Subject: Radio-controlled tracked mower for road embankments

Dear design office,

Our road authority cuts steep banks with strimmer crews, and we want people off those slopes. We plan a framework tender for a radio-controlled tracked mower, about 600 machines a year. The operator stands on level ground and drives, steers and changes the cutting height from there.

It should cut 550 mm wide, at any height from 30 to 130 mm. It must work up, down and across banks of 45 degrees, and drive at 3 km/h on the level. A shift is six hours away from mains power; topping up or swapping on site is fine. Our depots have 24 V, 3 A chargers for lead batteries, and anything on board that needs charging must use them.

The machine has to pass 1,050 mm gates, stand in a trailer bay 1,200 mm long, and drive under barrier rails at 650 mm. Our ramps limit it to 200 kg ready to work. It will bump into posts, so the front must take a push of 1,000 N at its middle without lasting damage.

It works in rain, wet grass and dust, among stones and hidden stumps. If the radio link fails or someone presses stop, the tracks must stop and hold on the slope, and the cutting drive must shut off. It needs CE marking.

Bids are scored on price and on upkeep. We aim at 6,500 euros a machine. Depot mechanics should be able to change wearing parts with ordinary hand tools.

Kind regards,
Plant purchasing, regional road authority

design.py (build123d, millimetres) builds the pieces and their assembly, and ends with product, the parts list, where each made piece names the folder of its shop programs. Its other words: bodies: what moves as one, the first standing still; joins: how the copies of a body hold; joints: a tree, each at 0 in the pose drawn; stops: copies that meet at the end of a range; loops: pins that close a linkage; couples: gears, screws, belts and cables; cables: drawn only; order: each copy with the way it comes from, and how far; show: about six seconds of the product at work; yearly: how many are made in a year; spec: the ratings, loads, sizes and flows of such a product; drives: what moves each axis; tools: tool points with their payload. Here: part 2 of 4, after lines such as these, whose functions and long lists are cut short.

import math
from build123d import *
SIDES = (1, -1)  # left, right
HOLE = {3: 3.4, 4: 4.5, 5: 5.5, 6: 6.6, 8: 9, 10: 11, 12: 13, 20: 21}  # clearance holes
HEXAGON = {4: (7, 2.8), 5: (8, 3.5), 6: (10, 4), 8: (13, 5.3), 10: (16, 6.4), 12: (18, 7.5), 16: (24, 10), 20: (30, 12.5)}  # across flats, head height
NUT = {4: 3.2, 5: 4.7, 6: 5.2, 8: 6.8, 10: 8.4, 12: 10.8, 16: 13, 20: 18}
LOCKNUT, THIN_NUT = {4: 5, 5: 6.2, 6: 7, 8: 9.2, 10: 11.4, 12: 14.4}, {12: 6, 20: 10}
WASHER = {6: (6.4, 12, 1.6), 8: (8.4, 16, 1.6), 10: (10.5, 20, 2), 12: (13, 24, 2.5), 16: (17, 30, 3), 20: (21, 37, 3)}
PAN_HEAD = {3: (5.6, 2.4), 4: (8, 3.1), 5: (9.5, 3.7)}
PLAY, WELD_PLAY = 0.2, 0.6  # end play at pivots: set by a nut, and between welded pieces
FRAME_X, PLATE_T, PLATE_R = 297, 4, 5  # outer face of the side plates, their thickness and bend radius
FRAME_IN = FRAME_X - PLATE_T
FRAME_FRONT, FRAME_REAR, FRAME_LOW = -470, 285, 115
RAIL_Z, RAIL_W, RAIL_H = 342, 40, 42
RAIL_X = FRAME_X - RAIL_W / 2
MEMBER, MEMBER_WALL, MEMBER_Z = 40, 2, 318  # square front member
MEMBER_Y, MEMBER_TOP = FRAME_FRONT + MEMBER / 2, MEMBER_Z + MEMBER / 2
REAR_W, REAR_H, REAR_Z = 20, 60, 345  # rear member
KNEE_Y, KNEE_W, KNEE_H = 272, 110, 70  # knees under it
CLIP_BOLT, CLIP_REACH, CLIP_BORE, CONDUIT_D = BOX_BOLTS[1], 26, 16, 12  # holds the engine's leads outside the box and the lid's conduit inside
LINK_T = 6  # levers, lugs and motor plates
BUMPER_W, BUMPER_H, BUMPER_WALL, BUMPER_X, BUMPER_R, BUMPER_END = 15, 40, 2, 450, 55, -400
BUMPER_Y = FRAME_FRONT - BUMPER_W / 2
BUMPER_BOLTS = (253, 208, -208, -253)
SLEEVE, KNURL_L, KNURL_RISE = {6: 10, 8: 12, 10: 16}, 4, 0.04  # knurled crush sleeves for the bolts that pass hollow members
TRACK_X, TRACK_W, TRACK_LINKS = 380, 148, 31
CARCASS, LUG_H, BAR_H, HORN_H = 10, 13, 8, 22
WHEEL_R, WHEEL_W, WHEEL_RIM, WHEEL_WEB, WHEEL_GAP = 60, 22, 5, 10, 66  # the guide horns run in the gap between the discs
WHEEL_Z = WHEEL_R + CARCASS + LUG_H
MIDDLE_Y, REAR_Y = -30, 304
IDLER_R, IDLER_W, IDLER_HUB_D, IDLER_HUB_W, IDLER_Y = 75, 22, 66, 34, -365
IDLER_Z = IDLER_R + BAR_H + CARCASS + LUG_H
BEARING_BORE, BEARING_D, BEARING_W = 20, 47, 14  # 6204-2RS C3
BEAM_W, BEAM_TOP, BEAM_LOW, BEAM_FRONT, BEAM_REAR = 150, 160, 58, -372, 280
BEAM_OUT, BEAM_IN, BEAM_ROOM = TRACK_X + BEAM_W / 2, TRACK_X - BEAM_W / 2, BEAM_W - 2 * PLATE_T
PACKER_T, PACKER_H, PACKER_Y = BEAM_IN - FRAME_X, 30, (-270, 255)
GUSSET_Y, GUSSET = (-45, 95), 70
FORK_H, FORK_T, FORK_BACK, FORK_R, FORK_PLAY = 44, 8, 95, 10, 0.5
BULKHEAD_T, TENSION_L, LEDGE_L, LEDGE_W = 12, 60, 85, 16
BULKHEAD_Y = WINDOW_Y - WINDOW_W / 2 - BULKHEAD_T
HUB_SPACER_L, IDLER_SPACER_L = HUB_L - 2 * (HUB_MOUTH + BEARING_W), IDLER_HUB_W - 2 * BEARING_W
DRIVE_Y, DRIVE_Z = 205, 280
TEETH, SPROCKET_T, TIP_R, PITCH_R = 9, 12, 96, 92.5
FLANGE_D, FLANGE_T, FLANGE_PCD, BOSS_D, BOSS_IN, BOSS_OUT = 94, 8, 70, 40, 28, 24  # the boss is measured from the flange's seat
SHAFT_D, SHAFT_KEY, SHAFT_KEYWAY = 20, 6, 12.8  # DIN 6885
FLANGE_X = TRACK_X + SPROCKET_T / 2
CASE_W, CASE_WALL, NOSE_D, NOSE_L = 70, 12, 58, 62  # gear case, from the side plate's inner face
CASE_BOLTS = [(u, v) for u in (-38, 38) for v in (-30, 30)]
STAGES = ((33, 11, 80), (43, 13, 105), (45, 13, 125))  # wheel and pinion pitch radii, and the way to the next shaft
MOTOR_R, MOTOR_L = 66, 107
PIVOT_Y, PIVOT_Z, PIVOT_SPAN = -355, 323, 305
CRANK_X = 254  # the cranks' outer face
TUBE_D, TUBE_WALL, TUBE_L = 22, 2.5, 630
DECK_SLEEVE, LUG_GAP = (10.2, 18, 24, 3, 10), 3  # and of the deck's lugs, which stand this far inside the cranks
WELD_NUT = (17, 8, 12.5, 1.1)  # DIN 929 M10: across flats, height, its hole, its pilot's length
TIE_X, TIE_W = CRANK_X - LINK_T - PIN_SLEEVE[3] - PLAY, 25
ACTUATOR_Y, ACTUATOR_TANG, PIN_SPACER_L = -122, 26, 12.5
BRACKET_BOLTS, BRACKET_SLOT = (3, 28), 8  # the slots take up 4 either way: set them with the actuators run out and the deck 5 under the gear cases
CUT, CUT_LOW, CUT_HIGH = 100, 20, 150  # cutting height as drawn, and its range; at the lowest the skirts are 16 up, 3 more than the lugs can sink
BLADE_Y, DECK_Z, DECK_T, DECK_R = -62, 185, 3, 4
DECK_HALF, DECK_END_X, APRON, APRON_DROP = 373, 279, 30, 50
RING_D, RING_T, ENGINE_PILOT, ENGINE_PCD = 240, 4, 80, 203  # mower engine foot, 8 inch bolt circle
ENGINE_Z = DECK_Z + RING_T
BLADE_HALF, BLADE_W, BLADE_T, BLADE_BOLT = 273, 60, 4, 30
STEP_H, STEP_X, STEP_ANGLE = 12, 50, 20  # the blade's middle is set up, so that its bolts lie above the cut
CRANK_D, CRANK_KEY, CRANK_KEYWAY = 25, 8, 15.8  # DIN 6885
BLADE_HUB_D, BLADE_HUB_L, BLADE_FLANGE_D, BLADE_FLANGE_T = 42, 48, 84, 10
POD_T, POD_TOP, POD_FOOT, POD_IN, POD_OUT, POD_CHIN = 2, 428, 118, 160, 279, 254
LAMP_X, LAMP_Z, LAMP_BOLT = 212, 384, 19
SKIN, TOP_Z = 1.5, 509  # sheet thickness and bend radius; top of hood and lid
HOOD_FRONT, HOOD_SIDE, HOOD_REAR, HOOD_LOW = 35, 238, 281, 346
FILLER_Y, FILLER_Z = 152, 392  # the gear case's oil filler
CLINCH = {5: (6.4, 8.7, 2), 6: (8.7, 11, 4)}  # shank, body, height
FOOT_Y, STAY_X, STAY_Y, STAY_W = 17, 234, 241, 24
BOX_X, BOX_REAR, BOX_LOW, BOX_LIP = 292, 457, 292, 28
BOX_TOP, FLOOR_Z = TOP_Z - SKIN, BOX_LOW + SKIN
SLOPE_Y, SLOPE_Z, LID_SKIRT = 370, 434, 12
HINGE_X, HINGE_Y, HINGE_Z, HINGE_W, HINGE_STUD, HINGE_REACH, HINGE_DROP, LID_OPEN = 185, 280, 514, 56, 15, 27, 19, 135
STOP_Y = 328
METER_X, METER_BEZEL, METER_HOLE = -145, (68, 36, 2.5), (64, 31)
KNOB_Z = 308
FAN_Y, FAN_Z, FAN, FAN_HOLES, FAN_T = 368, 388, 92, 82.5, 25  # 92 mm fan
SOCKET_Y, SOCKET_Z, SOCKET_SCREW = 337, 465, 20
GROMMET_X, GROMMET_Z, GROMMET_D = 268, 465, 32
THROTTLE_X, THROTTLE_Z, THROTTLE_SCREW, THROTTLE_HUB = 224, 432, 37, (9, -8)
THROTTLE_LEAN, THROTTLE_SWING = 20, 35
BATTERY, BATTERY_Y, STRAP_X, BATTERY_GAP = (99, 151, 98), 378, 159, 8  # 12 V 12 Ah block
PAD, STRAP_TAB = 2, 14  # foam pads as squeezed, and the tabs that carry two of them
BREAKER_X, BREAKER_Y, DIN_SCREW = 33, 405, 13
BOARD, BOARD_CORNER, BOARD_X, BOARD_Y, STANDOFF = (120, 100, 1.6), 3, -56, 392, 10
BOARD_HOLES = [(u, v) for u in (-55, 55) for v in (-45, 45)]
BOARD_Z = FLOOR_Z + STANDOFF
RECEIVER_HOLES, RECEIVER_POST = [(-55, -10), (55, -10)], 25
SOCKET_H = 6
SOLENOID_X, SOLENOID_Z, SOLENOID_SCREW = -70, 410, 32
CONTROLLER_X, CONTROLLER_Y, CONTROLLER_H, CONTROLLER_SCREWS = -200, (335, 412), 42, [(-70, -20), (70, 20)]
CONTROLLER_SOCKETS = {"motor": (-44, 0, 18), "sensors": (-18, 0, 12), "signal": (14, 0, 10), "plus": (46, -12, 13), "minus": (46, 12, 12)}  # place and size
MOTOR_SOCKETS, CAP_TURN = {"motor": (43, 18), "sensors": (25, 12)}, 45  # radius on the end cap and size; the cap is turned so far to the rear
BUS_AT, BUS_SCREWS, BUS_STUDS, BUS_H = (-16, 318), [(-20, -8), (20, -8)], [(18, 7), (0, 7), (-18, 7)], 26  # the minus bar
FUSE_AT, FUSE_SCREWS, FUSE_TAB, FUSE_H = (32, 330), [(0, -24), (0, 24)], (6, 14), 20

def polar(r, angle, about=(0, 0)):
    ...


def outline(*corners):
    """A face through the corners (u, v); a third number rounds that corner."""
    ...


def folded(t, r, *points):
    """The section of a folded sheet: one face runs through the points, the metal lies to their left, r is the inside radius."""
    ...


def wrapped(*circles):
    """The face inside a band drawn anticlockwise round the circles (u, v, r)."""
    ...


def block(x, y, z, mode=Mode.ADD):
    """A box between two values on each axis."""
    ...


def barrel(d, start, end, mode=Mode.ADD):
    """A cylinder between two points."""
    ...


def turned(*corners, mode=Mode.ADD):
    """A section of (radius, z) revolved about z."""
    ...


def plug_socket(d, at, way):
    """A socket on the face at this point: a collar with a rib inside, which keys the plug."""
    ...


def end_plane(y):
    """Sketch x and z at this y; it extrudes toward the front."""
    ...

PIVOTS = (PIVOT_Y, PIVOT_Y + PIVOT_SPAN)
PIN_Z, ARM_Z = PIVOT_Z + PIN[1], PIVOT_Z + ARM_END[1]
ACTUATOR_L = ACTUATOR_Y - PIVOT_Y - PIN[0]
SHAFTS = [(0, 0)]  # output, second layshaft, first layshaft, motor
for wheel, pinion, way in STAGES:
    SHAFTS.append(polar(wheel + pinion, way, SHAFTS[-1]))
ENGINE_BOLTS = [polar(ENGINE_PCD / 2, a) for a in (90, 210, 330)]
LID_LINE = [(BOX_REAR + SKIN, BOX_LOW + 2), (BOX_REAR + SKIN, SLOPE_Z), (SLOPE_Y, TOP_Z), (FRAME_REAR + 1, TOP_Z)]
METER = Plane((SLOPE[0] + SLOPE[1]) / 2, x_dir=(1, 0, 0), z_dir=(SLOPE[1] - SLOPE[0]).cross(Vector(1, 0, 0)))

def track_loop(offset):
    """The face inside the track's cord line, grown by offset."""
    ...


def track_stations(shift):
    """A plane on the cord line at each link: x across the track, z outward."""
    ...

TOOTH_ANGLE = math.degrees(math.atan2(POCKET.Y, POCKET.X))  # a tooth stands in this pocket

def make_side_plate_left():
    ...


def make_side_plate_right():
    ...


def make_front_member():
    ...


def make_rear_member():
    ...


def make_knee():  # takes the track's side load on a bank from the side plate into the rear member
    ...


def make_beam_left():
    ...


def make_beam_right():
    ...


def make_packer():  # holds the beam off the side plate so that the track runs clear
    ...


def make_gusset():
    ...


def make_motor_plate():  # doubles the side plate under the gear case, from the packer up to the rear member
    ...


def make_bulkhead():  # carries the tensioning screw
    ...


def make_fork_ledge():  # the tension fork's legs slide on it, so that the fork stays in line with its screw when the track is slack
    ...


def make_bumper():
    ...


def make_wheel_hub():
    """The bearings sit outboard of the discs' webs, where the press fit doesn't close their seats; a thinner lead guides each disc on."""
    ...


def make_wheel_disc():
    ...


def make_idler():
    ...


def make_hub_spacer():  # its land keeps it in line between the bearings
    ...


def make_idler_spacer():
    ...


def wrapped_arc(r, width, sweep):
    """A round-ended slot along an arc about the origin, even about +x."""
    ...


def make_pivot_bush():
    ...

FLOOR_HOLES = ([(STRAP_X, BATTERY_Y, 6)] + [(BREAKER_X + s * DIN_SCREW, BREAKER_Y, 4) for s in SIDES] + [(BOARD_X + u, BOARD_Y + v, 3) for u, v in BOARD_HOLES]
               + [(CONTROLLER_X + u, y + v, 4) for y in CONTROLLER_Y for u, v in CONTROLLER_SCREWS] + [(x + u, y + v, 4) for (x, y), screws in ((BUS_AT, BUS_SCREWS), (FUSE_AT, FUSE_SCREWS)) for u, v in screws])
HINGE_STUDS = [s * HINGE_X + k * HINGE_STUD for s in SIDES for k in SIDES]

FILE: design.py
def make_lid():
    with BuildPart() as lid:
        with BuildSketch(Plane.YZ):
            add(folded(SKIN, SKIN, *LID_LINE))
        extrude(amount=FRAME_X - 2 * SKIN - 1, both=True)
        for k, (a, b) in enumerate(zip(LID_LINE, LID_LINE[1:])):  # a skirt on each side of each face
            start, run = Vector(0, *a), Vector(0, *b) - Vector(0, *a)
            lead, tail = (6 if k else 0), (6 if k < 2 else 0)
            with BuildSketch(Plane(start + run.normalized() * lead, x_dir=(1, 0, 0), z_dir=run)):
                add(folded(SKIN, SKIN, (FRAME_X, -LID_SKIRT), (FRAME_X, 0), (-FRAME_X, 0), (-FRAME_X, -LID_SKIRT)))
            extrude(amount=run.length - lead - tail)
        for x, y, d in [(0, STOP_Y, 22.4)] + [(x, HINGE_Y + HINGE_REACH, HOLE[5]) for x in HINGE_STUDS]:  # 22 mm push button
            barrel(d, (x, y, TOP_Z), (x, y, BOX_TOP), Mode.SUBTRACT)
        barrel(HOLE[8], (0, BOX_REAR, KNOB_Z), (0, BOX_REAR + SKIN, KNOB_Z), Mode.SUBTRACT)
        with BuildSketch(METER):
            RectangleRounded(*METER_HOLE, 1)
        extrude(amount=-SKIN, mode=Mode.SUBTRACT)
    return lid.part


def make_battery_strap():
    """An angle across both batteries, with a tab down at each end that keeps them from sliding apart."""
    half = BATTERY[0] + BATTERY_GAP / 2 + PAD
    with BuildPart() as strap:
        with BuildSketch(Plane.YZ):
            add(folded(POD_T, POD_T, (-18, 14), (-18, 0), (18, 0)))
        extrude(amount=half - 10, both=True)
        with BuildSketch(end_plane(18)):
            add(folded(POD_T, POD_T, (-half, -STRAP_TAB), (-half, 0), (half, 0), (half, -STRAP_TAB)))
        extrude(amount=30)
        Hole(HOLE[6] / 2)
    return strap.part


def make_control_board():
    with BuildPart() as board:
        with BuildSketch():
            RectangleRounded(*BOARD[:2], BOARD_CORNER)
            with Locations(*BOARD_HOLES, *RECEIVER_HOLES):
                Circle(3.2 / 2, mode=Mode.SUBTRACT)
        extrude(amount=BOARD[2])
    return board.part


# ---------------------------------------------------------------- bought: track


def make_track():
    """Two staggered rows of T-shaped lugs and a centre rib outside; a drive bar between two guide horns at each link inside."""
    inner, top = -CARCASS / 2, CARCASS / 2 + LUG_H
    crown = [(19, -8), (50, -9), (58, -14), (71, -15), (71, -3), (56, 3), (50, 9), (49, 21), (37, 21), (35, 9), (19, 8)]
    root = [(12, -19), (48, -20), (56, -25), (73.5, -26), (73.5, 9), (62, 13), (57, 19), (55, 30), (31, 30), (28, 20), (12, 19)]
    with BuildPart() as lug:
        for z, corners in ((inner + 0.5, root), (top, crown)):
            with BuildSketch(Plane.XY.offset(z)):
                add(outline(*corners))
        loft(ruled=True)
    with BuildPart() as link:
        for x, root_size, tip_size, height in ((22, (17, 34), (9, 12), HORN_H), (-22, (17, 34), (9, 12), HORN_H), (0, (34, 32), (34, 20), BAR_H)):
            for z, size in ((inner + 3, root_size), (inner - height, tip_size)):
                with BuildSketch(Plane.XY.offset(z)):
                    with Locations((x, 0)):
                        Rectangle(*size)
            loft(ruled=True)
    with BuildPart() as track:
        for width, outer in ((TRACK_W, CARCASS / 2), (20, CARCASS / 2 + 4)):
            with BuildSketch():
                add(track_loop(outer))
                add(track_loop(inner), mode=Mode.SUBTRACT)
            extrude(amount=width / 2, both=True)
        add([p * link.part for p in track_stations(0)] + [p * lug.part for p in track_stations(0.5)] + [p * (Rot(Z=180) * lug.part) for p in track_stations(0)])
        with Locations(*track_stations(0.5)):  # pockets for the sprocket's teeth
            Box(SPROCKET_T + 4, 26, CARCASS + 2, mode=Mode.SUBTRACT)
        block((-600, 600), (-20, 0), (-TRACK_W, TRACK_W), Mode.SUBTRACT)  # the floor flattens the lugs
    return track.part


# ---------------------------------------------------------------- bought: gearmotor, about its output shaft, z outward from the side plate

SMALL_BEARING, OUTPUT_BEARING = (12, 32, 10), (25, 47, 12)  # 6201 and 6005
GEAR_Z = ((-30, -13), (-44, -32), (-57, -47))  # the three stages
MOTOR_END = -CASE_W - MOTOR_L
OUTPUT_SEATS, SMALL_SEATS = (-CASE_WALL, NOSE_L - 20), (-CASE_WALL, 2 - CASE_W)
SHOULDER = FLANGE_X - BOSS_IN - FRAME_IN
SHAFT_END = SHOULDER + BOSS_IN + BOSS_OUT
KEY_L, COTTER_Z = 36, SHAFT_END + WASHER[16][2] + NUT[16] + 2.5


def make_gear_case(side):
    radii = (40, 49, 50, MOTOR_R)
    circles = [(*at, r) for at, r in zip(SHAFTS, radii)]
    filler = (FILLER_Y - DRIVE_Y, FILLER_Z - DRIVE_Z)
    with BuildPart() as case:
        with BuildSketch():
            for a, b in zip(circles, circles[1:]):
                add(wrapped(a, b))
        extrude(amount=-CASE_W)
        with BuildSketch(Plane.XY.offset(-CASE_W / 2)):  # the seam between its halves
            Circle(4 * MOTOR_R)
            for a, b in zip(circles, circles[1:]):
                add(wrapped(*[(u, v, r - 0.6) for u, v, r in (a, b)]), mode=Mode.SUBTRACT)
        extrude(amount=1, mode=Mode.SUBTRACT)
        barrel(74, (*SHAFTS[1], -CASE_W), (*SHAFTS[1], -CASE_W - 4))  # bearing cover and its screws
        barrel(42, (*SHAFTS[1], -CASE_W), (*SHAFTS[1], -CASE_W - 8))
        with BuildSketch(Plane.XY.offset(-CASE_W - 4)):
            with Locations(SHAFTS[1]):
                with PolarLocations(30, 8):
                    Circle(4.25)
                    RegularPolygon(2.3, 6, mode=Mode.SUBTRACT)
        extrude(amount=-4)
        with BuildSketch():
            RectangleRounded(98, 80, 10)
        extrude(amount=-CASE_WALL)
        barrel(NOSE_D, (0, 0, 0), (0, 0, NOSE_L))
        with BuildSketch(Plane.XY.offset(-CASE_WALL)):  # the gears' room
            for at, r in zip(SHAFTS, (35.5, 45, 46.5, 20)):
                with Locations(at):
                    Circle(r)
        extrude(amount=2 * CASE_WALL - CASE_W, mode=Mode.SUBTRACT)
        barrel(OUTPUT_BEARING[1], (0, 0, -CASE_WALL), (0, 0, NOSE_L), Mode.SUBTRACT)
        for at in SHAFTS[1:3]:
            barrel(SMALL_BEARING[1], (*at, -2), (*at, 2 - CASE_W), Mode.SUBTRACT)
        barrel(SMALL_BEARING[1], (*SHAFTS[3], -CASE_WALL - 1), (*SHAFTS[3], -CASE_W), Mode.SUBTRACT)
        for at in CASE_BOLTS:
            barrel(10, (*at, 0), (*at, -CASE_WALL), Mode.SUBTRACT)
        with BuildSketch():  # sunk oil plug
            with Locations(filler):
                Circle(13)
                RegularPolygon(8, 6, mode=Mode.SUBTRACT)
        extrude(amount=-5, mode=Mode.SUBTRACT)
        if side < 0:
            mirror(about=Plane.YZ, mode=Mode.REPLACE)
    return case.part


def make_ring(bore, outside, width):
    with BuildPart() as ring:
        turned((bore / 2, 0), (outside / 2, 0), (outside / 2, width), (bore / 2, width))
    return ring.part


def make_output_seal():  # its lip stands 0.7 into the shaft
    lip, rim = OUTPUT_BEARING[0] / 2 - 0.7, OUTPUT_BEARING[1] / 2
    with BuildPart() as seal:
        turned((lip, 1), (lip + 1.8, 1), (lip + 2.8, 5), (rim - 2, 5), (rim - 2, 0), (rim, 0), (rim, 7), (lip + 1.5, 7), (lip, 2.5))
    return seal.part


def make_output_shaft():  # gears are drawn as their pitch cylinders
    low, high = GEAR_Z[0]
    with BuildPart() as shaft:
        turned((0, low), (STAGES[0][0] - 0.1, low), (STAGES[0][0] - 0.1, high), (OUTPUT_BEARING[0] / 2, high), (OUTPUT_BEARING[0] / 2, SHOULDER), (SHAFT_D / 2 - 0.02, SHOULDER),
               (SHAFT_D / 2 - 0.02, SHAFT_END - 1), (8, SHAFT_END - 1), (8, COTTER_Z + 5), (0, COTTER_Z + 5))
        block((SHAFT_D / 2 - 3.5, SHAFT_D), (-SHAFT_KEY / 2, SHAFT_KEY / 2), (SHOULDER + 8, SHOULDER + 8 + KEY_L), Mode.SUBTRACT)
        barrel(4, (0, -10, COTTER_Z), (0, 10, COTTER_Z), Mode.SUBTRACT)
    return shaft.part


def make_layshaft(stage):  # the pinion of this stage and the wheel of the next
    with BuildPart() as shaft:
        barrel(SMALL_BEARING[0], (0, 0, 2.5 - CASE_W), (0, 0, -2.5))
        barrel(2 * STAGES[stage][1] - 0.2, (0, 0, GEAR_Z[stage + 1][1]), (0, 0, GEAR_Z[stage][1]))
        barrel(2 * STAGES[stage + 1][0] - 0.2, (0, 0, GEAR_Z[stage + 1][0]), (0, 0, GEAR_Z[stage + 1][1]))
    return shaft.part


def make_motor_rotor():
    with BuildPart() as rotor:
        barrel(SMALL_BEARING[0], (0, 0, MOTOR_END + 3), (0, 0, GEAR_Z[2][0]))
        barrel(2 * STAGES[2][1] - 0.2, (0, 0, GEAR_Z[2][0]), (0, 0, GEAR_Z[2][1]))
        barrel(68, (0, 0, -CASE_W - 66), (0, 0, -CASE_W - 8))
        barrel(70, (0, 0, MOTOR_END + 30.3), (0, 0, MOTOR_END + 33))  # brake disc
    return rotor.part


def make_motor_stator():  # twelve wound teeth
    with BuildPart() as stator:
        with BuildSketch():
            Circle(54)
            Circle(34.5, mode=Mode.SUBTRACT)
            with PolarLocations(39, 12):
                Rectangle(14, 3, mode=Mode.SUBTRACT)
        extrude(amount=58)
    return stator.part


def make_motor_housing():
    with BuildPart() as housing:
        with BuildSketch():
            Circle(MOTOR_R - 7)
            with PolarLocations(MOTOR_R - 4.5, 30):
                Rectangle(9, 3.5)
            Circle(54, mode=Mode.SUBTRACT)
        extrude(amount=MOTOR_L - CASE_WALL)
    return housing.part


def make_motor_cap():
    with BuildPart() as cap:
        turned((0, 0), (MOTOR_R - 12, 0), (MOTOR_R - 4, 5), (MOTOR_R - 4, CASE_WALL), (SMALL_BEARING[1] / 2, CASE_WALL), (SMALL_BEARING[1] / 2, 2), (0, 2))
        with PolarLocations(MOTOR_R - 8, 4, start_angle=45):  # heads of the through bolts
            Cylinder(5, 10)
        for v, d in MOTOR_SOCKETS.values():
            plug_socket(d, (0, v, 0), (0, 0, -1))
    return cap.part


def make_castle_nut():
    with BuildPart() as nut:
        add(hexagon(HEXAGON[16][0], NUT[16]))
        barrel(22, (0, 0, NUT[16]), (0, 0, NUT[16] + 6))
        with Locations((0, 0, NUT[16] + 3)):
            with PolarLocations(0, 3, start_angle=30, angular_range=180):
                Box(30, 4.5, 6, mode=Mode.SUBTRACT)
        Hole(8)
    return nut.part


def make_split_pin():
    with BuildPart() as pin:
        barrel(3.8, (0, -13, 0), (0, 13, 0))
        for s in SIDES:  # the legs are spread after fitting
            barrel(1.9, (s * 0.5, -12.2, 0), (s * 5, -16, 0))
        with Locations(Location((0, 15.5, 0), (0, 0, 0))):
            Torus(3, 1.2)
    return pin.part


def make_sleeve(size, length):  # the knurl at z = 0 holds it in the member's wall
    bore, knurl, body = HOLE[size] / 2, SLEEVE[size] / 2 + KNURL_RISE, SLEEVE[size] / 2 - 0.1
    with BuildPart() as sleeve:
        turned((bore, 0), (knurl, 0), (knurl, KNURL_L), (body, KNURL_L + 0.5), (body, length - 0.4), (body - 0.4, length), (bore, length))
    return sleeve.part


def make_key(width, height, length):
    with BuildPart() as key:
        block((0, height), (-width / 2, width / 2), (0, length))
    return key.part


# ---------------------------------------------------------------- bought: linear actuator, about its rear pin

ACT_MOTOR_Z, ACT_GEAR, ACT_NECK, ACT_MOTOR_END, ACT_TUBE_END, ACT_ROD_D = 42, (-16, -58), -78, -146, -175, 20


def make_actuator_housing():
    with BuildPart() as housing:
        for start, end, inset in ((ACT_GEAR[0], -30, 0), (-30, -31, 0.6), (-31, ACT_GEAR[1], 0)):  # gear case, and the seam to its cover
            with BuildSketch(end_plane(start)):
                add(outline((inset - 20, inset - 24, 6), (20 - inset, inset - 24, 6), (24 - inset, ACT_MOTOR_Z), (inset - 24, ACT_MOTOR_Z)))
                with Locations((0, ACT_MOTOR_Z)):
                    Circle(24 - inset)
            extrude(amount=start - end)
        for start, end, d in ((ACT_GEAR[1], -133, 47), (-133, -134, 45.6), (-134, ACT_MOTOR_END, 47)):  # motor, and the seam to its end cap
            barrel(d, (0, start, ACT_MOTOR_Z), (0, end, ACT_MOTOR_Z))
        fillet(housing.edges().group_by(Axis.Y)[0], 4)
        barrel(21, (0, ACT_MOTOR_END, ACT_MOTOR_Z), (0, ACT_MOTOR_END - 7, ACT_MOTOR_Z))
        barrel(10, (0, ACT_MOTOR_END, ACT_MOTOR_Z), (0, ACT_MOTOR_END - 9, ACT_MOTOR_Z))
        for dz in (-16, 16):
            barrel(5, (0, ACT_MOTOR_END, ACT_MOTOR_Z + dz), (0, ACT_MOTOR_END - 1.5, ACT_MOTOR_Z + dz))
        with BuildSketch(end_plane(ACT_GEAR[1])):  # the tube's neck, with four screw bosses
            RectangleRounded(34, 34, 4)
            with GridLocations(29, 29, 2, 2):
                Circle(5)
        extrude(amount=ACT_GEAR[1] - ACT_NECK)
        barrel(26, (0, ACT_NECK, 0), (0, ACT_NECK + 12, 0), Mode.SUBTRACT)  # the tube screws in
        barrel(12, (0, ACT_GEAR[0], ACT_MOTOR_Z + 8), (0, ACT_GEAR[0] + 4, ACT_MOTOR_Z + 8))
        plug_socket(12, (0, ACT_GEAR[0] + 8, ACT_MOTOR_Z + 8), (0, 1, 0))
        with BuildSketch(Plane.YZ):  # double eye
            add(outline((ACT_GEAR[0], -10), (10, -10, 9), (10, 10, 9), (ACT_GEAR[0], 10)))
            Circle(8.1 / 2, mode=Mode.SUBTRACT)
        extrude(amount=ACTUATOR_TANG / 2, both=True)
        block((-3, 3), (-11, 11), (-11, 11), Mode.SUBTRACT)
    return housing.part


def make_actuator_tube():
    with BuildPart() as tube:
        with BuildSketch(end_plane(ACT_NECK)):
            RectangleRounded(30, 30, 4)
            with GridLocations(25, 25, 2, 2):
                Circle(5)
        extrude(amount=ACT_NECK - ACT_TUBE_END - 14)
        with BuildSketch(end_plane(ACT_TUBE_END + 14)):
            RectangleRounded(36, 36, 5.5)
        extrude(amount=8)
        barrel(26, (0, ACT_NECK, 0), (0, ACT_NECK + 12, 0))
        barrel(28, (0, ACT_TUBE_END + 6, 0), (0, ACT_TUBE_END, 0))
        barrel(ACT_ROD_D + 0.1, (0, ACT_NECK + 10, 0), (0, ACT_TUBE_END, 0), Mode.SUBTRACT)
    return tube.part


def make_actuator_rod():
    with BuildPart() as rod:
        barrel(ACT_ROD_D, (0, -105, 0), (0, -ACTUATOR_L - 15, 0))
        chamfer(rod.edges().group_by(Axis.Y)[0], 2)
        barrel(8.1, (-ACT_ROD_D, -ACTUATOR_L, 0), (ACT_ROD_D, -ACTUATOR_L, 0), Mode.SUBTRACT)
    return rod.part


# ---------------------------------------------------------------- bought: engine, about the crankshaft on its mounting face

SHROUD_R, SHROUD_LOW, SHROUD_TOP, STARTER_TOP = 118, 186, 253, 294
SHROUD_ROWS = ((122, 112, 249), (50, 120, 252), (-30, 120, 252), (-105, 111, 249), (-180, 97, 238), (-246, 83, 222))  # y, half width, top
CYLINDER_X, CYLINDER_Z, HEAD_Y = 33, 120, -230
FILLER_AT, FILTER_LOW, FILTER_TOP = (112, 100), 170, 243
CRANK_END, CRANK_SHOULDER, ENGINE_FOOT = CUT + STEP_H + BLADE_T + 6 - ENGINE_Z, CUT + STEP_H + BLADE_T + BLADE_HUB_L - ENGINE_Z, 16
BLADE_KEY_L = 32


def make_engine_block():  # piston, valves and windings are left out
    with BuildPart() as engine:
        turned((0, -RING_T - DECK_T), (ENGINE_PILOT / 2, -RING_T - DECK_T), (ENGINE_PILOT / 2, 0), (112, 0), (112, ENGINE_FOOT), (92, ENGINE_FOOT), (86, 70), (0, 70))  # foot and generator
        with BuildSketch(Plane.XY.offset(60)):
            RectangleRounded(176, 176, 45)
        extrude(amount=SHROUD_LOW - 60)
        barrel(84, (CYLINDER_X, -60, CYLINDER_Z), (CYLINDER_X, -190, CYLINDER_Z))
        for y in range(-96, -180, -10):  # cooling fins
            with BuildSketch(end_plane(y)):
                with Locations((CYLINDER_X - 6, CYLINDER_Z)):
                    RectangleRounded(116, 112, 16)
            extrude(amount=3)
        with BuildSketch(end_plane(-184)):  # cylinder head
            with Locations((CYLINDER_X - 12, CYLINDER_Z + 3)):
                RectangleRounded(126, 118, 14)
        extrude(amount=-184 - HEAD_Y)
        for z in range(84, 140, 12):
            block((-43, -16), (HEAD_Y, HEAD_Y + 20), (z, z + 6), Mode.SUBTRACT)
        for x in (CYLINDER_X - 4, CYLINDER_X + 30):
            barrel(15, (x, HEAD_Y, 172), (x, HEAD_Y - 6, 172))
        barrel(19, (-16, HEAD_Y + 4, 166), (-34, HEAD_Y - 30, 138))  # plug cap
        barrel(30, (-40, -206, 125), (-66, -206, 125))  # exhaust port
        barrel(32, (80, -206, 135), (104, -206, 135))  # inlet and carburettor
        block((104, 150), (-230, -184), (112, FILTER_LOW))
        barrel(44, (127, -207, 112), (127, -207, 84))
        block((80, 150), (-62, -22), (150, 153))  # governor plate, where the throttle cable ends
        barrel(14, (138, -40, 153), (138, -40, 182))
        with BuildSketch(Plane.XY.offset(182)):  # its lever, with an eye turned up
            add(wrapped((138, -40, 10), (138, 5, 6)))
            add(wrapped((138, -40, 10), (128, -66, 9)))
            with Locations((128, -66)):
                Circle(5, mode=Mode.SUBTRACT)
        extrude(amount=2)
        barrel(16, (138, -4, 190), (138, -2, 190))
        barrel(9, (138, -4, 190), (138, -2, 190), Mode.SUBTRACT)
        barrel(58, (-100, -66, 80), (-100, -66, 180))  # starter motor
        block((-122, -80), (-10, 30), (84, 124))  # regulator and the loom's plug
        barrel(30.1, (0, 0, -20), (0, 0, SHROUD_LOW), Mode.SUBTRACT)
        for at in ENGINE_BOLTS:
            barrel(8, (*at, 0), (*at, ENGINE_FOOT), Mode.SUBTRACT)
    return engine.part


def make_valve_cover():
    with BuildPart() as cover:
        with BuildSketch(end_plane(HEAD_Y)):
            with Locations((CYLINDER_X, CYLINDER_Z)):
                RectangleRounded(74, 70, 16)
        extrude(amount=30)
        fillet(cover.edges().group_by(Axis.Y)[0], 9)
        with BuildSketch(end_plane(HEAD_Y)):
            with Locations((CYLINDER_X, CYLINDER_Z)):
                RectangleRounded(88, 82, 8)
        extrude(amount=5)
        with BuildSketch(end_plane(HEAD_Y - 5)):
            with Locations((CYLINDER_X, CYLINDER_Z)):
                with GridLocations(75, 69, 2, 2):
                    RegularPolygon(5, 6)
        extrude(amount=5)
    return cover.part


def make_shroud_form(sunk=0):
    with BuildPart() as form:
        for y, half, top in SHROUD_ROWS:
            with BuildSketch(end_plane(y)):
                add(outline((-half, SHROUD_LOW - 5), (half, SHROUD_LOW - 5), (half, top - sunk - 8, 20), (0, top - sunk + 2, 400), (-half, top - sunk - 8, 20)))
        loft()
    return form.part


def make_shroud():
    form, floor = make_shroud_form(), make_shroud_form(2.5)
    with BuildPart() as recesses:  # a sunk panel in the nose, round a chevron and a rib, and a sunk chevron behind it; three louvres on each shoulder
        with BuildSketch(Plane.XY.offset(SHROUD_LOW + 15)):
            add(outline((-64, -113), (-41, -235, 4), (41, -235, 4), (64, -113), (0, -168, 18)))
            add(outline((-33, -160), (0, -218, 3), (33, -160), (0, -196, 8)), mode=Mode.SUBTRACT)
            with Locations((0, -227)):
                SlotOverall(72, 4, mode=Mode.SUBTRACT)
            add(outline((-46, -116), (0, -156, 16), (46, -116), (0, -143, 30)))
            with Locations((0, -93)):
                with GridLocations(170, 13, 2, 3):
                    SlotOverall(22, 5)
        extrude(amount=SHROUD_TOP - SHROUD_LOW)
        add(floor, mode=Mode.SUBTRACT)
    with BuildPart() as shroud:
        add(form)
        with BuildSketch(Plane.XY.offset(SHROUD_LOW)):
            add(wrapped((0, 0, SHROUD_R), (-60, -224, 20), (60, -224, 20)))
        extrude(amount=SHROUD_TOP + 10 - SHROUD_LOW, mode=Mode.INTERSECT)
        walls = shroud.faces().filter_by(GeomType.BSPLINE, reverse=True)
        fillet([edge for edge in walls.edges() if edge.bounding_box().min.Z > SHROUD_LOW + 2], 8)
        add(recesses.part, mode=Mode.SUBTRACT)
        turned((0, SHROUD_TOP - 22), (113, SHROUD_TOP - 22), (109, SHROUD_TOP), (0, SHROUD_TOP))
        barrel(184, (0, 0, SHROUD_LOW), (0, 0, SHROUD_TOP), Mode.SUBTRACT)
    return shroud.part


def make_recoil_starter():
    high, foot, crown = STARTER_TOP - SHROUD_TOP, 104, 80
    with BuildSketch() as field:
        with Locations((crown / 2, 0)):
            with GridLocations(0, 9.5, 1, 12):
                Rectangle(crown, 5.5)
        Circle(crown - 8, mode=Mode.INTERSECT)
        add(outline((4, 0), polar(2 * crown, -60, (4, 0)), polar(2 * crown, 60, (4, 0))), mode=Mode.INTERSECT)
        Circle(38, mode=Mode.SUBTRACT)
    with BuildPart() as starter:
        turned((foot - 4, 0), (foot + 3, 0), (foot + 3, 3), (foot, 3), (crown, high, 5), (0, high), (0, high - 3), (crown - 2, high - 3))
        with BuildSketch(Plane.XY.offset(high)):  # three fields of parallel slots
            with PolarLocations(0, 3, start_angle=90):
                add(field.sketch)
        extrude(amount=-3, mode=Mode.SUBTRACT)
        for z in (5, 13, 21, 29):  # and six of windows in the skirt
            with BuildSketch(Plane.XY.offset(z)):
                for k in range(6):
                    with PolarLocations(90, 5, start_angle=k * 60 - 78, angular_range=45):
                        Rectangle(32, 13 - z / 10)
            extrude(amount=6, mode=Mode.SUBTRACT)
        barrel(68, (0, 0, high), (0, 0, high + 1))
        with BuildSketch():  # six lugs; every other one has a stud and a flanged nut
            with PolarLocations(foot, 6, start_angle=30):
                Circle(8)
        extrude(amount=4)
        for k in range(6):
            at = polar(foot, 30 + 60 * k)
            barrel(6, (*at, 0), (*at, 14), Mode.SUBTRACT if k % 2 else Mode.ADD)
        with BuildSketch():
            with PolarLocations(foot, 3, start_angle=30):
                RegularPolygon(6, 6)
        extrude(amount=11)
        barrel(17, (-56, 60, 20), (-90, 93, 33))  # rope guide and grip
        barrel(18, (-115, 72, 14), (-66, 114, 52))
    return starter.part


def make_fuel_tank():
    with BuildPart() as tank:
        with BuildSketch(Plane.XY.offset(115)):
            add(outline((-112, 62, 12), (136, 62, 12), (136, 138, 25), (-112, 138, 25)))
        extrude(amount=122)
        fillet(tank.edges().group_by(Axis.Z)[-1], 10)
        barrel(58, (*FILLER_AT, 105), (*FILLER_AT, 248))
        barrel(44, (*FILLER_AT, 248), (*FILLER_AT, 266))
        barrel(2 * SHROUD_R, (0, 0, 0), (0, 0, 300), Mode.SUBTRACT)
    return tank.part


def make_cap(d, height, ribs):
    with BuildPart() as cap:
        turned((0, 0), (d / 2, 0), (d / 2, height, 4), (0.33 * d, height), (0.3 * d, height + 1.5), (0, height + 1.5))
        with PolarLocations(d / 2 - 1, ribs):
            Cylinder(0.6 * d / ribs, height - 4, align=(Align.CENTER, Align.CENTER, Align.MIN))
    return cap.part


def make_air_filter():
    with BuildPart() as box:
        with BuildSketch(Plane.XY.offset(FILTER_LOW)):
            add(wrapped((140, -118, 32), (127, -216, 40)))
        extrude(amount=FILTER_TOP - FILTER_LOW)
        fillet(box.edges().group_by(Axis.Z)[-1], 18)
        with BuildSketch(Plane.XY.offset(FILTER_LOW)):
            add(wrapped((140, -118, 35), (127, -216, 43)))
        extrude(amount=12)
    return box.part


def make_muffler():
    with BuildPart() as muffler:
        block((-150, -66), (-250, -130), (76, 178))
        fillet(muffler.edges().filter_by(Axis.Y).group_by(Axis.X)[0] + muffler.edges().filter_by(Axis.X) + muffler.edges().filter_by(Axis.Z).group_by(Axis.X)[0], 20)
        for z in (100, 112, 124, 136):
            block((-134, -114), (-251, -244), (z, z + 6), Mode.SUBTRACT)
        barrel(30, (-92, -250, 116), (-92, -256, 116))
        barrel(22, (-92, -236, 116), (-92, -256, 116), Mode.SUBTRACT)
    return muffler.part


def make_oil_filler():
    with BuildPart() as filler:
        barrel(22, (-88, 38, 140), (-120, 38, 140))
        barrel(24, (-124, 38, 128), (-140, 38, 190))
        barrel(38, (-139, 38, 186), (-143, 38, 202))
    return filler.part


def make_flywheel_brake():  # drawn as its magnet holds it off
    with BuildPart() as brake:
        block((-120, -88), (-24, 20), (130, 172))  # magnet and spring
        block((-91, -88), (-8, 8), (172, SHROUD_LOW + 30))
        block((-88, -87), (-8, 8), (SHROUD_LOW + 8, SHROUD_LOW + 30))  # lining, 1 off the flywheel's rim
    return brake.part


def make_crankshaft():  # with the flywheel and its fan
    with BuildPart() as crank:
        turned((0, CRANK_END), (CRANK_D / 2 - 0.02, CRANK_END), (CRANK_D / 2 - 0.02, CRANK_SHOULDER), (15, CRANK_SHOULDER), (15, -RING_T - DECK_T - 4), (19, -RING_T - DECK_T - 4), (19, -RING_T - DECK_T - PLAY), (15, -RING_T - DECK_T - PLAY),
               (15, SHROUD_LOW + PLAY), (22, SHROUD_LOW + PLAY), (22, SHROUD_LOW + 6), (86, SHROUD_LOW + 6), (86, SHROUD_LOW + 34), (30, SHROUD_LOW + 34), (30, SHROUD_TOP + 14), (0, SHROUD_TOP + 14))
        with Locations((0, 0, SHROUD_LOW + 46)):
            with PolarLocations(68, 16):
                Box(32, 2.5, 24)
        block((CRANK_D / 2 - 4, CRANK_D), (-CRANK_KEY / 2, CRANK_KEY / 2), (CRANK_SHOULDER - 6 - BLADE_KEY_L, CRANK_SHOULDER - 6), Mode.SUBTRACT)
        barrel(9.525, (0, 0, CRANK_END), (0, 0, CRANK_END + 32), Mode.SUBTRACT)  # 3/8-24 UNF
    return crank.part


# ---------------------------------------------------------------- bought: lamps, controls and electrics

LAMP, LAMP_Y, LAMP_NUT = (98, 42, 46), -437, 7


def make_lamp():
    """LED work lamp in its stirrup; the origin is on the front member's top."""
    w, deep, high = LAMP
    y, z = LAMP_Y - MEMBER_Y, LAMP_Z - MEMBER_TOP
    with BuildPart() as lamp:
        with BuildSketch(end_plane(y + deep / 2)):
            with Locations((0, z)):
                RectangleRounded(w, high, 6)
        extrude(amount=deep - 3)
        for x in range(-40, 41, 8):
            block((x - 2, x + 2), (y + 8, y + deep), (z - high, z + high), Mode.SUBTRACT)
        barrel(10, (0, y, z - 14), (0, y + deep / 2 - SOCKET_H, z - 14))
        plug_socket(10, (0, y + deep / 2 - SOCKET_H, z - 14), (0, 1, 0))
        with BuildSketch(end_plane(y + 6)):
            add(folded(2, 2, (-w / 2 - 2, z + 10), (-w / 2 - 2, 0), (w / 2 + 2, 0), (w / 2 + 2, z + 10)))
        extrude(amount=26)
        with BuildSketch(Plane.YZ):
            with Locations((y - 4, z)):
                RegularPolygon(5.8, 6)
        extrude(amount=w / 2 + 6, both=True)
        for s in SIDES:  # M6 weld nuts
            barrel(11, (s * LAMP_BOLT, 0, 0), (s * LAMP_BOLT, 0, LAMP_NUT))
            barrel(6, (s * LAMP_BOLT, 0, 0), (s * LAMP_BOLT, 0, LAMP_NUT), Mode.SUBTRACT)
    return lamp.part


def make_lamp_lens():
    w, deep, high = LAMP
    with BuildPart() as lens:
        with BuildSketch(end_plane(LAMP_Y - MEMBER_Y - deep / 2 + 3)) as pane:
            with Locations((0, LAMP_Z - MEMBER_TOP)):
                RectangleRounded(w - 6, high - 4, 5)
        extrude(amount=1.5)
        with BuildSketch(end_plane(LAMP_Y - MEMBER_Y - deep / 2 + 1.5)):
            with Locations((0, LAMP_Z - MEMBER_TOP)):
                with GridLocations(16, 13, 5, 3):
                    Circle(6)
        extrude(amount=2)
    return lens.part


def make_throttle_strap():
    with BuildPart() as strap:
        with BuildSketch():
            SlotCenterToCenter(2 * THROTTLE_SCREW, 16)
            with GridLocations(2 * THROTTLE_SCREW - 6, 0, 2, 1):
                SlotCenterToCenter(6, HOLE[5], mode=Mode.SUBTRACT)
        extrude(amount=2)
    return strap.part


def make_throttle_body():
    with BuildPart() as body:
        for d, low, high in ((40, 2, 13), (8, 13, 21), (42, 21, 31), (5, 31, 36)):
            barrel(d, (*THROTTLE_HUB, low), (*THROTTLE_HUB, high))
        add(Pos(*THROTTLE_HUB, 31) * hexagon(*HEXAGON[5]))  # the nut that sets the friction
        stop = polar(13, 270, THROTTLE_HUB)
        barrel(4, (*stop, 13), (*stop, 21))
        barrel(10, (THROTTLE_HUB[0] - 14, THROTTLE_HUB[1], 7.5), (THROTTLE_HUB[0] - 14, THROTTLE_HUB[1] - 28, 7.5))  # the cable's ferrule
    return body.part


def make_throttle_lever():
    with BuildPart() as lever:
        with BuildSketch(Plane.XY.offset(13)):
            add(wrapped((0, 0, 20.5), (0, 58, 7)))
            Circle(8.1 / 2, mode=Mode.SUBTRACT)
            add(Rot(Z=270) * wrapped_arc(13, 4.1, 2 * THROTTLE_SWING), mode=Mode.SUBTRACT)
        extrude(amount=8)
        with BuildSketch(Plane.YZ):  # thumb paddle
            add(outline((46, 13), (72, 13, 8), (78, 42, 9), (54, 40, 8)))
        extrude(amount=6, both=True)
    return lever.part

def make_hinge_leaf(lid):
    """About the pin. The lid's leaf lies along +y and has a heel that meets the box's leaf, which hangs along -z."""
    step, r = HINGE_W / 5, HINGE_Z - TOP_Z
    with BuildPart() as leaf:
        block((-HINGE_W / 2, HINGE_W / 2), *(((r + 0.3, HINGE_REACH + 9), (-r, 2)) if lid else ((0, r), (-HINGE_DROP - 9, -r - 0.3))))
        for k in (-2, 0, 2) if lid else (-1, 1):
            x = (k * step - step / 2 + 0.1, k * step + step / 2 - 0.1)
            barrel(2 * r, (x[0], 0, 0), (x[1], 0, 0))
            block(x, *(((0, r + 1), (1 - r, 2)) if lid else ((0, r), (-r - 1, 0))))
        if lid:
            with BuildSketch(Plane.YZ):
                add(outline((0, 0), polar(r, 200 - LID_OPEN), polar(r + 3, 270 - LID_OPEN)))
            extrude(amount=step / 2 - 0.1, both=True)
        barrel(5.1 if lid else 5, (-HINGE_W / 2, 0, 0), (HINGE_W / 2, 0, 0), Mode.SUBTRACT if lid else Mode.ADD)
        for x in (-HINGE_STUD, HINGE_STUD):
            if lid:
                barrel(5, (x, HINGE_REACH, -r), (x, HINGE_REACH, -r - 10))
            else:
                barrel(HOLE[5], (x, 0, -HINGE_DROP), (x, r, -HINGE_DROP), Mode.SUBTRACT)
    return leaf.part


def make_stop_collar():
    with BuildPart() as collar:
        turned((0, -18), (11, -18), (11, 0), (30, 0), (30, 1.5), (15, 1.5), (15, 14), (0, 14))
    return collar.part


def make_stop_mushroom():
    with BuildPart() as mushroom:
        turned((0, 14), (14, 14), (14, 21), (20, 23), (20, 32, 3), (0, 35))
    return mushroom.part


def make_stop_contacts():
    with BuildPart() as contacts:
        barrel(30, (0, 0, 0), (0, 0, -18))
        block((-20, 20), (-15, 15), (-18, -52))
        barrel(22, (0, 0, 0), (0, 0, -17.5), Mode.SUBTRACT)
    return contacts.part


def make_knob():
    with BuildPart() as knob:
        barrel(6, (0, 0, -12), (0, 0, 0))
        barrel(14, (0, 0, 0), (0, 0, 17))
        with BuildSketch(Plane.XY.offset(17)):
            Circle(16)
            with PolarLocations(18, 5):
                Circle(6, mode=Mode.SUBTRACT)
        extrude(amount=10)
    return knob.part


def make_meter():
    """Panel voltmeter; a spring arm at each end snaps behind the lid."""
    half, wide, deep = METER_HOLE[0] / 2, METER_HOLE[1] - 0.4, 18
    with BuildPart() as meter:
        with BuildSketch():
            RectangleRounded(*METER_BEZEL[:2], 2)
        extrude(amount=METER_BEZEL[2])
        chamfer(meter.edges().group_by(Axis.Z)[-1], 1)
        block((-26, 26), (-11, 11), (METER_BEZEL[2] - 0.5, METER_BEZEL[2]), Mode.SUBTRACT)  # its window
        with BuildSketch():
            RectangleRounded(2 * half - 0.4, wide, 1)
        extrude(amount=-deep)
        for s in SIDES:
            block((s * (half - 3), s * half), (-6, 6), (0, 2 - deep), Mode.SUBTRACT)
            with BuildSketch(Plane.XZ):
                add(outline(*[(s * (half + u), z) for u, z in ((-0.2, 1 - deep), (-0.2, -8), (0.5, -SKIN - 0.5), (0.5, -SKIN), (-1.4, -SKIN), (-1.4, 1 - deep))]))
            extrude(amount=5, both=True)
    return meter.part


def make_fan():  # its rotor is drawn as one with the frame
    with BuildPart() as fan:
        with BuildSketch():
            RectangleRounded(FAN, FAN, 5)
            Circle(44, mode=Mode.SUBTRACT)
            with GridLocations(FAN_HOLES, FAN_HOLES, 2, 2):
                Circle(4.3 / 2, mode=Mode.SUBTRACT)
        extrude(amount=FAN_T)
        barrel(34, (0, 0, 0), (0, 0, FAN_T - 2))
        with PolarLocations(30, 4, start_angle=45):
            Box(32, 4, 3, align=(Align.CENTER, Align.CENTER, Align.MIN))
        with Locations((0, 0, 13)):
            with PolarLocations(28, 7):
                Box(26, 20, 1.5, rotation=(40, 0, 0))
    return fan.part


def make_socket():
    with BuildPart() as socket:
        with BuildSketch():
            SlotCenterToCenter(2 * SOCKET_SCREW, 12)
            RectangleRounded(32, 28, 4)
            with GridLocations(2 * SOCKET_SCREW, 0, 2, 1):
                Circle(HOLE[4] / 2, mode=Mode.SUBTRACT)
        extrude(amount=3)
        with BuildSketch():
            RectangleRounded(30, 26, 4)
        extrude(amount=9)
        with BuildSketch():
            RectangleRounded(27.4, 19.4, 3)
        extrude(amount=-22)
    return socket.part


def make_grommet(hole, bore, wall):
    seat, inner, lip = hole / 2, bore / 2, hole / 2 + hole / 32
    with BuildPart() as grommet:
        turned((inner, -3, 1), (seat + 2, -3, 1.4), (seat + 2, 0), (seat, 0), (seat, wall), (lip, wall), (lip, wall + 3, 1), (inner, wall + 3, 1))
    return grommet.part


def make_tube_plug():
    bore = TUBE_D / 2 - TUBE_WALL
    with BuildPart() as plug:
        turned((0, 4), (0, -1), (bore - 2, -1), (bore - 2, -12), (bore - 0.5, -12), (bore + 0.04, -10), (bore + 0.04, 0), (TUBE_D / 2, 0), (TUBE_D / 2, 3, 2))
    return plug.part


def make_bumper_plug():
    w, h = BUMPER_W - 2 * BUMPER_WALL, BUMPER_H - 2 * BUMPER_WALL
    with BuildPart() as plug:
        with BuildSketch():
            RectangleRounded(BUMPER_W, BUMPER_H, 2 * BUMPER_WALL)
        extrude(amount=3)
        fillet(plug.edges().group_by(Axis.Z)[-1], 2)
        with BuildSketch():
            RectangleRounded(w + 0.08, h + 0.08, BUMPER_WALL)
            Rectangle(w - 4, h - 4, mode=Mode.SUBTRACT)
        extrude(amount=-12)
    return plug.part


def make_cable_tie():  # round the bundle behind a grommet, so that a pull ends there
    inner = GROMMET_D / 2 - 3
    with BuildPart() as tie:
        turned((inner, 0), (inner + 1.4, 0), (inner + 1.4, 4.8), (inner, 4.8))
        block((-4, 4), (inner + 0.5, inner + 6), (0, 4.8))
    return tie.part


def make_cable_clip(bore):  # about its bolt
    t, r = WASHER[8][2], bore / 2
    with BuildPart() as clip:
        block((-8, 8), (-8, CLIP_REACH), (0, t))
        barrel(bore + 2 * t, (-8, CLIP_REACH, r + t), (8, CLIP_REACH, r + t))
        barrel(bore, (-8, CLIP_REACH, r + t), (8, CLIP_REACH, r + t), Mode.SUBTRACT)
        barrel(WASHER[8][0], (0, 0, 0), (0, 0, t), Mode.SUBTRACT)
    return clip.part


TERMINALS = [(s * 28, -58) for s in SIDES]


def make_battery():
    with BuildPart() as battery:
        with BuildSketch():
            RectangleRounded(*BATTERY[:2], 4)
        extrude(amount=BATTERY[2])
        fillet(battery.edges().group_by(Axis.Z)[-1], 2)
        with BuildSketch(Plane.XY.offset(BATTERY[2] - 16)):  # the lid's seam
            Rectangle(BATTERY[0] + 2, BATTERY[1] + 2)
            RectangleRounded(BATTERY[0] - 1.6, BATTERY[1] - 1.6, 3.2, mode=Mode.SUBTRACT)
        extrude(amount=1, mode=Mode.SUBTRACT)
        for at in TERMINALS:
            barrel(12, (*at, BATTERY[2]), (*at, BATTERY[2] + 6))
    return battery.part


def make_foam(length, width, t):  # as squeezed
    with BuildPart() as foam:
        block((-length / 2, length / 2), (-width / 2, width / 2), (0, t))
    return foam.part


def make_din_rail():  # TS 35 x 7.5
    with BuildPart() as rail:
        with BuildSketch(Plane.YZ):
            add(folded(1, 0.5, (-17.5, 6.5), (-13.5, 6.5), (-13.5, 0), (13.5, 0), (13.5, 6.5), (17.5, 6.5)))
        extrude(amount=22, both=True)
        with GridLocations(2 * DIN_SCREW, 0, 2, 1):
            Hole(HOLE[4] / 2)
    return rail.part


def make_breaker():
    side = [(0, 7.5), (17.5, 7.5), (17.5, 6.5), (16, 6.5), (16, 3), (40, 3), (40, 52), (22, 52), (22, 72), (0, 72)]
    with BuildPart() as breaker:
        with BuildSketch(Plane.YZ):
            add(outline(*side[1:-1], *[(-y, z) for y, z in side[-2:0:-1]]))
        extrude(amount=18, both=True)
        block((-16, 16), (-14, -6), (72, 83))
        with Locations((0, 0, 52)):
            with GridLocations(18, 62, 2, 2):
                Hole(3.5, 5)
    return breaker.part


def make_solenoid():
    """About its bracket on the box's front wall."""
    with BuildPart() as solenoid:
        with BuildSketch(Plane.XZ):
            SlotCenterToCenter(2 * SOLENOID_SCREW, 20)
            with GridLocations(2 * SOLENOID_SCREW, 0, 2, 1):
                Circle(HOLE[5] / 2, mode=Mode.SUBTRACT)
        extrude(amount=-2)
        barrel(44, (0, 23.5, -30), (0, 23.5, 14))
        block((-23, 23), (3, 45), (14, 32))
        for x in (-13, 13):
            barrel(7, (x, 24, 32), (x, 24, 50))
            barrel(13, (x, 24, 32), (x, 24, 39))
    return solenoid.part


def make_controller():
    with BuildPart() as controller:
        block((-64, 64), (-33, 33), (0, CONTROLLER_H))
        block((-76, 76), (-28, 28), (0, 2))
        for y in range(-27, 28, 6):
            block((-58, 58), (y - 1.5, y + 1.5), (CONTROLLER_H - 4, CONTROLLER_H), Mode.SUBTRACT)
        for u, v, d in CONTROLLER_SOCKETS.values():
            plug_socket(d, (u, v, CONTROLLER_H), (0, 0, 1))
        with Locations(*CONTROLLER_SCREWS):
            Hole(HOLE[4] / 2)
    return controller.part


def make_bus_bar():  # three M6 studs with their nuts on one bar, on an insulating foot
    with BuildPart() as bar:
        with BuildSketch():
            RectangleRounded(56, 32, 3)
            with Locations(*BUS_SCREWS):
                Circle(HOLE[4] / 2, mode=Mode.SUBTRACT)
        extrude(amount=2)
        block((-27, 27), (-1, 15), (2, 12))
        for at in BUS_STUDS:
            add(Pos(*at, 12) * hexagon(HEXAGON[6][0], 9))
            barrel(6, (*at, 12), (*at, BUS_H))
    return bar.part


def make_fuse_holder():  # two separate ways, each with its blade fuse standing in it
    with BuildPart() as holder:
        with BuildSketch():
            SlotCenterToCenter(2 * FUSE_SCREWS[1][1], 12, rotation=90)
            with Locations(*FUSE_SCREWS):
                Circle(HOLE[4] / 2, mode=Mode.SUBTRACT)
        extrude(amount=2)
        block((-13, 13), (-18, 18), (0, FUSE_H))
        with Locations((0, 0, FUSE_H)):
            with GridLocations(2 * FUSE_TAB[0], 0, 2, 1):
                Box(5, 19, 18)
    return holder.part


def make_receiver():
    with BuildPart() as receiver:
        with BuildSketch():
            RectangleRounded(96, 52, 3)
        extrude(amount=28)
        with BuildSketch():
            SlotCenterToCenter(2 * RECEIVER_HOLES[1][0], 10)
            with GridLocations(2 * RECEIVER_HOLES[1][0], 0, 2, 1):
                Circle(HOLE[3] / 2, mode=Mode.SUBTRACT)
        extrude(amount=BOARD[2])
        barrel(2, (40, -18, 28), (46, -18, 110))  # aerial
    return receiver.part


# ---------------------------------------------------------------- standard parts


def hexagon(flats, height):
    corner, edge = flats / math.sqrt(3), flats * 0.062
    prism = Solid.extrude(outline(*[polar(corner, a) for a in range(0, 360, 60)]), (0, 0, height))
    blank = outline((0, 0), (flats / 2 - 0.01, 0), (corner + 0.05, edge), (corner + 0.05, height - edge), (flats / 2 - 0.01, height), (0, height))
    return prism & Solid.revolve(Plane.XZ * blank, 360, Axis.Z)


def make_bolt(d, length, head=None):
    with BuildPart() as bolt:
        add(hexagon(*(head or HEXAGON[d])))
        turned((0, -length), (d / 2 - 0.6, -length), (d / 2, 0.6 - length), (d / 2, 0), (0, 0))
    return bolt.part


def make_nut(d, height=None):
    with BuildPart() as nut:
        add(hexagon(HEXAGON[d][0], height or NUT[d]))
        Hole(d / 2)
    return nut.part


def make_weld_nut():  # its pilot lies below z = 0
    flats, height, hole, pilot = WELD_NUT
    with BuildPart() as nut:
        with BuildSketch():
            RegularPolygon(flats / 2, 6, major_radius=False)
        extrude(amount=height)
        barrel(hole - 0.1, (0, 0, 0), (0, 0, -pilot))
        Hole(10 / 2)
    return nut.part


def make_locknut(d):
    with BuildPart() as nut:
        add(hexagon(HEXAGON[d][0], NUT[d]))
        turned((0, NUT[d]), (HEXAGON[d][0] * 0.47, NUT[d]), (HEXAGON[d][0] * 0.4, LOCKNUT[d]), (0, LOCKNUT[d]))
        Hole(d / 2)
    return nut.part


def make_screw(d, length):
    head, high = PAN_HEAD[d]
    with BuildPart() as screw:
        turned((0, -length), (d * 0.38, -length), (d / 2, d * 0.12 - length), (d / 2, 0), (head / 2, 0), (head / 2, high * 0.45), (head * 0.3, high), (0, high))
        with Locations((0, 0, high)):
            with PolarLocations(0, 2, angular_range=180):
                Box(head / 2, d / 5, high, mode=Mode.SUBTRACT)
    return screw.part


def make_standoff(length):
    with BuildPart() as standoff:
        with BuildSketch():
            RegularPolygon(2.75, 6, major_radius=False)
            Circle(1.5, mode=Mode.SUBTRACT)
        extrude(amount=length)
    return standoff.part


def make_clinch_nut(d):
    shank, body, high = CLINCH[d]
    with BuildPart() as nut:
        turned((d / 2, -0.9), (shank / 2, -0.9), (shank / 2, 0), (body / 2, 0), (body / 2, high), (d / 2, high))
    return nut.part


# ---------------------------------------------------------------- assembly

UP, DOWN, FORE, AFT, LEFT, RIGHT = (0, 0, 1), (0, 0, -1), (0, -1, 0), (0, 1, 0), (1, 0, 0), (-1, 0, 0)


def facing(way, *at):
    """A place whose z points this way."""
    return Location(Plane(at, x_dir=(1, 0, 0) if not way[0] else (0, way[0], 0), z_dir=way))


def outward(s, x, y, z):
    return facing((s, 0, 0), s * x, y, z)


def inward(s, x, y, z):
    return facing((-s, 0, 0), s * x, y, z)


def upright(s, x, t, y, z):
    """A plate of thickness t, drawn in y and z, with its outer face x from the middle."""
    return facing(LEFT, x - t if s > 0 else -x, y, z)


def gearbox(s, shaft=0, z=0):
    return outward(s, FRAME_IN + z, DRIVE_Y + SHAFTS[shaft][0], DRIVE_Z + SHAFTS[shaft][1])


def output(s, x):
    return outward(s, x, DRIVE_Y, DRIVE_Z) * Rot(Z=90 + s * (TOOTH_ANGLE - 90))


def each(piece, places):
    return [place * piece for place in places]


ROAD = [(s, y) for s in SIDES for y in (MIDDLE_Y, REAR_Y)]
BEARING_PLACES = ([outward(k, k * s * TRACK_X + HUB_SPACER_L / 2, y, WHEEL_Z) for s, y in ROAD for k in SIDES]
                  + [outward(k, k * s * TRACK_X + IDLER_SPACER_L / 2, IDLER_Y, IDLER_Z) for s in SIDES for k in SIDES])
AXLES = [(s, y, z) for s in SIDES for y, z in ((IDLER_Y, IDLER_Z), (MIDDLE_Y, WHEEL_Z), (REAR_Y, WHEEL_Z))]
CORNERS = [(s, y) for s in SIDES for y in PIVOTS]
ENGINE, BLADE, LID_TOP = Location((0, BLADE_Y, ENGINE_Z)), Location((0, BLADE_Y, CUT + STEP_H), (0, 0, 30)), Location((0, STOP_Y, TOP_Z))
CRANK = ENGINE * Rot(Z=30)
DECK_REAR, WALL_IN, NUT_X = BLADE_Y + DECK_HALF, FRAME_REAR + SKIN, TIE_X - LINK_T - PLAY - WASHER[8][2]
SLEEVE_X = CRANK_X - LINK_T - DECK_SLEEVE[4]
RAIL_BOLTS = [(s * RAIL_X, ACTUATOR_Y + y) for s in SIDES for y in BRACKET_BOLTS]
HOOD_BOLTS = [(s * x, y, z) for x, y, z in ((STAY_X, STAY_Y, TOP_Z), (RAIL_X, FOOT_Y, RAIL_Z + SKIN)) for s in SIDES]
THROTTLE = facing(FORE, THROTTLE_X, HOOD_FRONT, THROTTLE_Z)
ACTUATORS = [Location((s * RAIL_X, ACTUATOR_Y, PIN_Z)) for s in SIDES]
LAMPS = [Location((s * LAMP_X, MEMBER_Y, MEMBER_TOP)) for s in SIDES]
HINGES = [Location((s * HINGE_X, HINGE_Y, HINGE_Z)) for s in SIDES]
BATTERY_X = [STRAP_X + s * (BATTERY[0] + BATTERY_GAP) / 2 for s in SIDES]
BATTERY_TOP, BOARD_TOP = FLOOR_Z + BATTERY[2], BOARD_Z + BOARD[2]
BOARD_POSTS, RECEIVER_POSTS = ([(BOARD_X + u, BOARD_Y + v) for u, v in holes] for holes in (BOARD_HOLES, RECEIVER_HOLES))
FLOOR_SCREWS = [(x, y) for x, y, size in FLOOR_HOLES if size == 4]

if __name__ == "__main__":
    assembly = Compound(children=[
        Location((FRAME_X, 0, 0)) * make_side_plate_left(),  # Side plate left-1
        Location((-FRAME_X, 0, 0)) * make_side_plate_right(),  # Side plate right-1
        Location((0, MEMBER_Y, MEMBER_Z)) * make_front_member(),  # Front member-1
        Location((0, FRAME_REAR - REAR_W / 2, REAR_Z)) * make_rear_member(),  # Rear member-1
        *each(make_knee(), [Location(Plane((s * FRAME_IN, KNEE_Y, REAR_Z - REAR_H / 2), x_dir=(-s, 0, 0), z_dir=(0, -s, 0))) for s in SIDES]),  # Knee
        Location((TRACK_X, 0, 0)) * make_beam_left(),  # Beam left-1
        Location((-TRACK_X, 0, 0)) * make_beam_right(),  # Beam right-1
        *each(make_packer(), [upright(s, BEAM_IN, PACKER_T, PACKER_Y[0], FRAME_LOW + 5) for s in SIDES]),  # Packer
        *each(make_gusset(), [Location(Plane((s * FRAME_X, y, BEAM_TOP), x_dir=(s, 0, 0), z_dir=(0, -s, 0))) for s in SIDES for y in GUSSET_Y]),  # Gusset
        *each(make_motor_plate(), [upright(s, FRAME_X + LINK_T, LINK_T, DRIVE_Y, DRIVE_Z) for s in SIDES]),  # Motor plate
        *each(make_bulkhead(), [facing(FORE, s * TRACK_X, BULKHEAD_Y + BULKHEAD_T, IDLER_Z) for s in SIDES]),  # Bulkhead
        *each(make_fork_ledge(), [facing(DOWN, s * TRACK_X, BULKHEAD_Y, IDLER_Z - FORK_H / 2) for s in SIDES]),  # Fork ledge
        *each(make_pivot_bush(), [outward(s, FRAME_X - RAIL_W, y, PIVOT_Z) for s, y in CORNERS]),  # Pivot bush
        Location((0, BUMPER_Y, MEMBER_Z)) * make_bumper(),  # Bumper-1
        *each(make_bumper_plug(), [facing(AFT, s * BUMPER_X, BUMPER_END, MEMBER_Z) for s in SIDES]),  # Bumper plug
        *each(make_ring(*WASHER[10]), [facing(way, x, y, MEMBER_Z) for way, y in ((FORE, FRAME_FRONT - BUMPER_W), (AFT, FRAME_FRONT + MEMBER)) for x in BUMPER_BOLTS]),  # Bumper washer
        *each(make_bolt(10, 75), [facing(FORE, x, FRAME_FRONT - BUMPER_W - WASHER[10][2], MEMBER_Z) for x in BUMPER_BOLTS]),  # Bumper bolt
        *each(make_sleeve(10, BUMPER_W - BUMPER_WALL), [facing(FORE, x, FRAME_FRONT, MEMBER_Z) for x in BUMPER_BOLTS]),  # Bumper sleeve
        *each(make_sleeve(10, MEMBER - MEMBER_WALL), [facing(AFT, x, FRAME_FRONT, MEMBER_Z) for x in BUMPER_BOLTS]),  # Member sleeve
        *each(make_locknut(10), [facing(AFT, x, FRAME_FRONT + MEMBER + WASHER[10][2], MEMBER_Z) for x in BUMPER_BOLTS]),  # Bumper nut

        *each(make_track(), [facing(LEFT, s * TRACK_X, 0, 0) for s in SIDES]),  # Track
        *each(make_wheel_hub(), [outward(s, TRACK_X, y, WHEEL_Z) for s, y in ROAD]),  # Wheel hub
        *each(make_wheel_disc(), [outward(k, k * s * TRACK_X + WHEEL_GAP / 2, y, WHEEL_Z) for s, y in ROAD for k in SIDES]),  # Wheel disc
        *each(make_idler(), [outward(s, TRACK_X, IDLER_Y, IDLER_Z) for s in SIDES]),  # Idler
        *each(make_ring(29.2, BEARING_D, BEARING_W), BEARING_PLACES),  # Wheel bearing outer ring
        *each(make_ring(BEARING_BORE, 28.6, BEARING_W), BEARING_PLACES),  # Wheel bearing inner ring
        *each(make_hub_spacer(), [outward(s, TRACK_X - HUB_SPACER_L / 2, y, WHEEL_Z) for s, y in ROAD]),  # Hub spacer
        *each(make_idler_spacer(), [outward(s, TRACK_X - IDLER_SPACER_L / 2, IDLER_Y, IDLER_Z) for s in SIDES]),  # Idler spacer
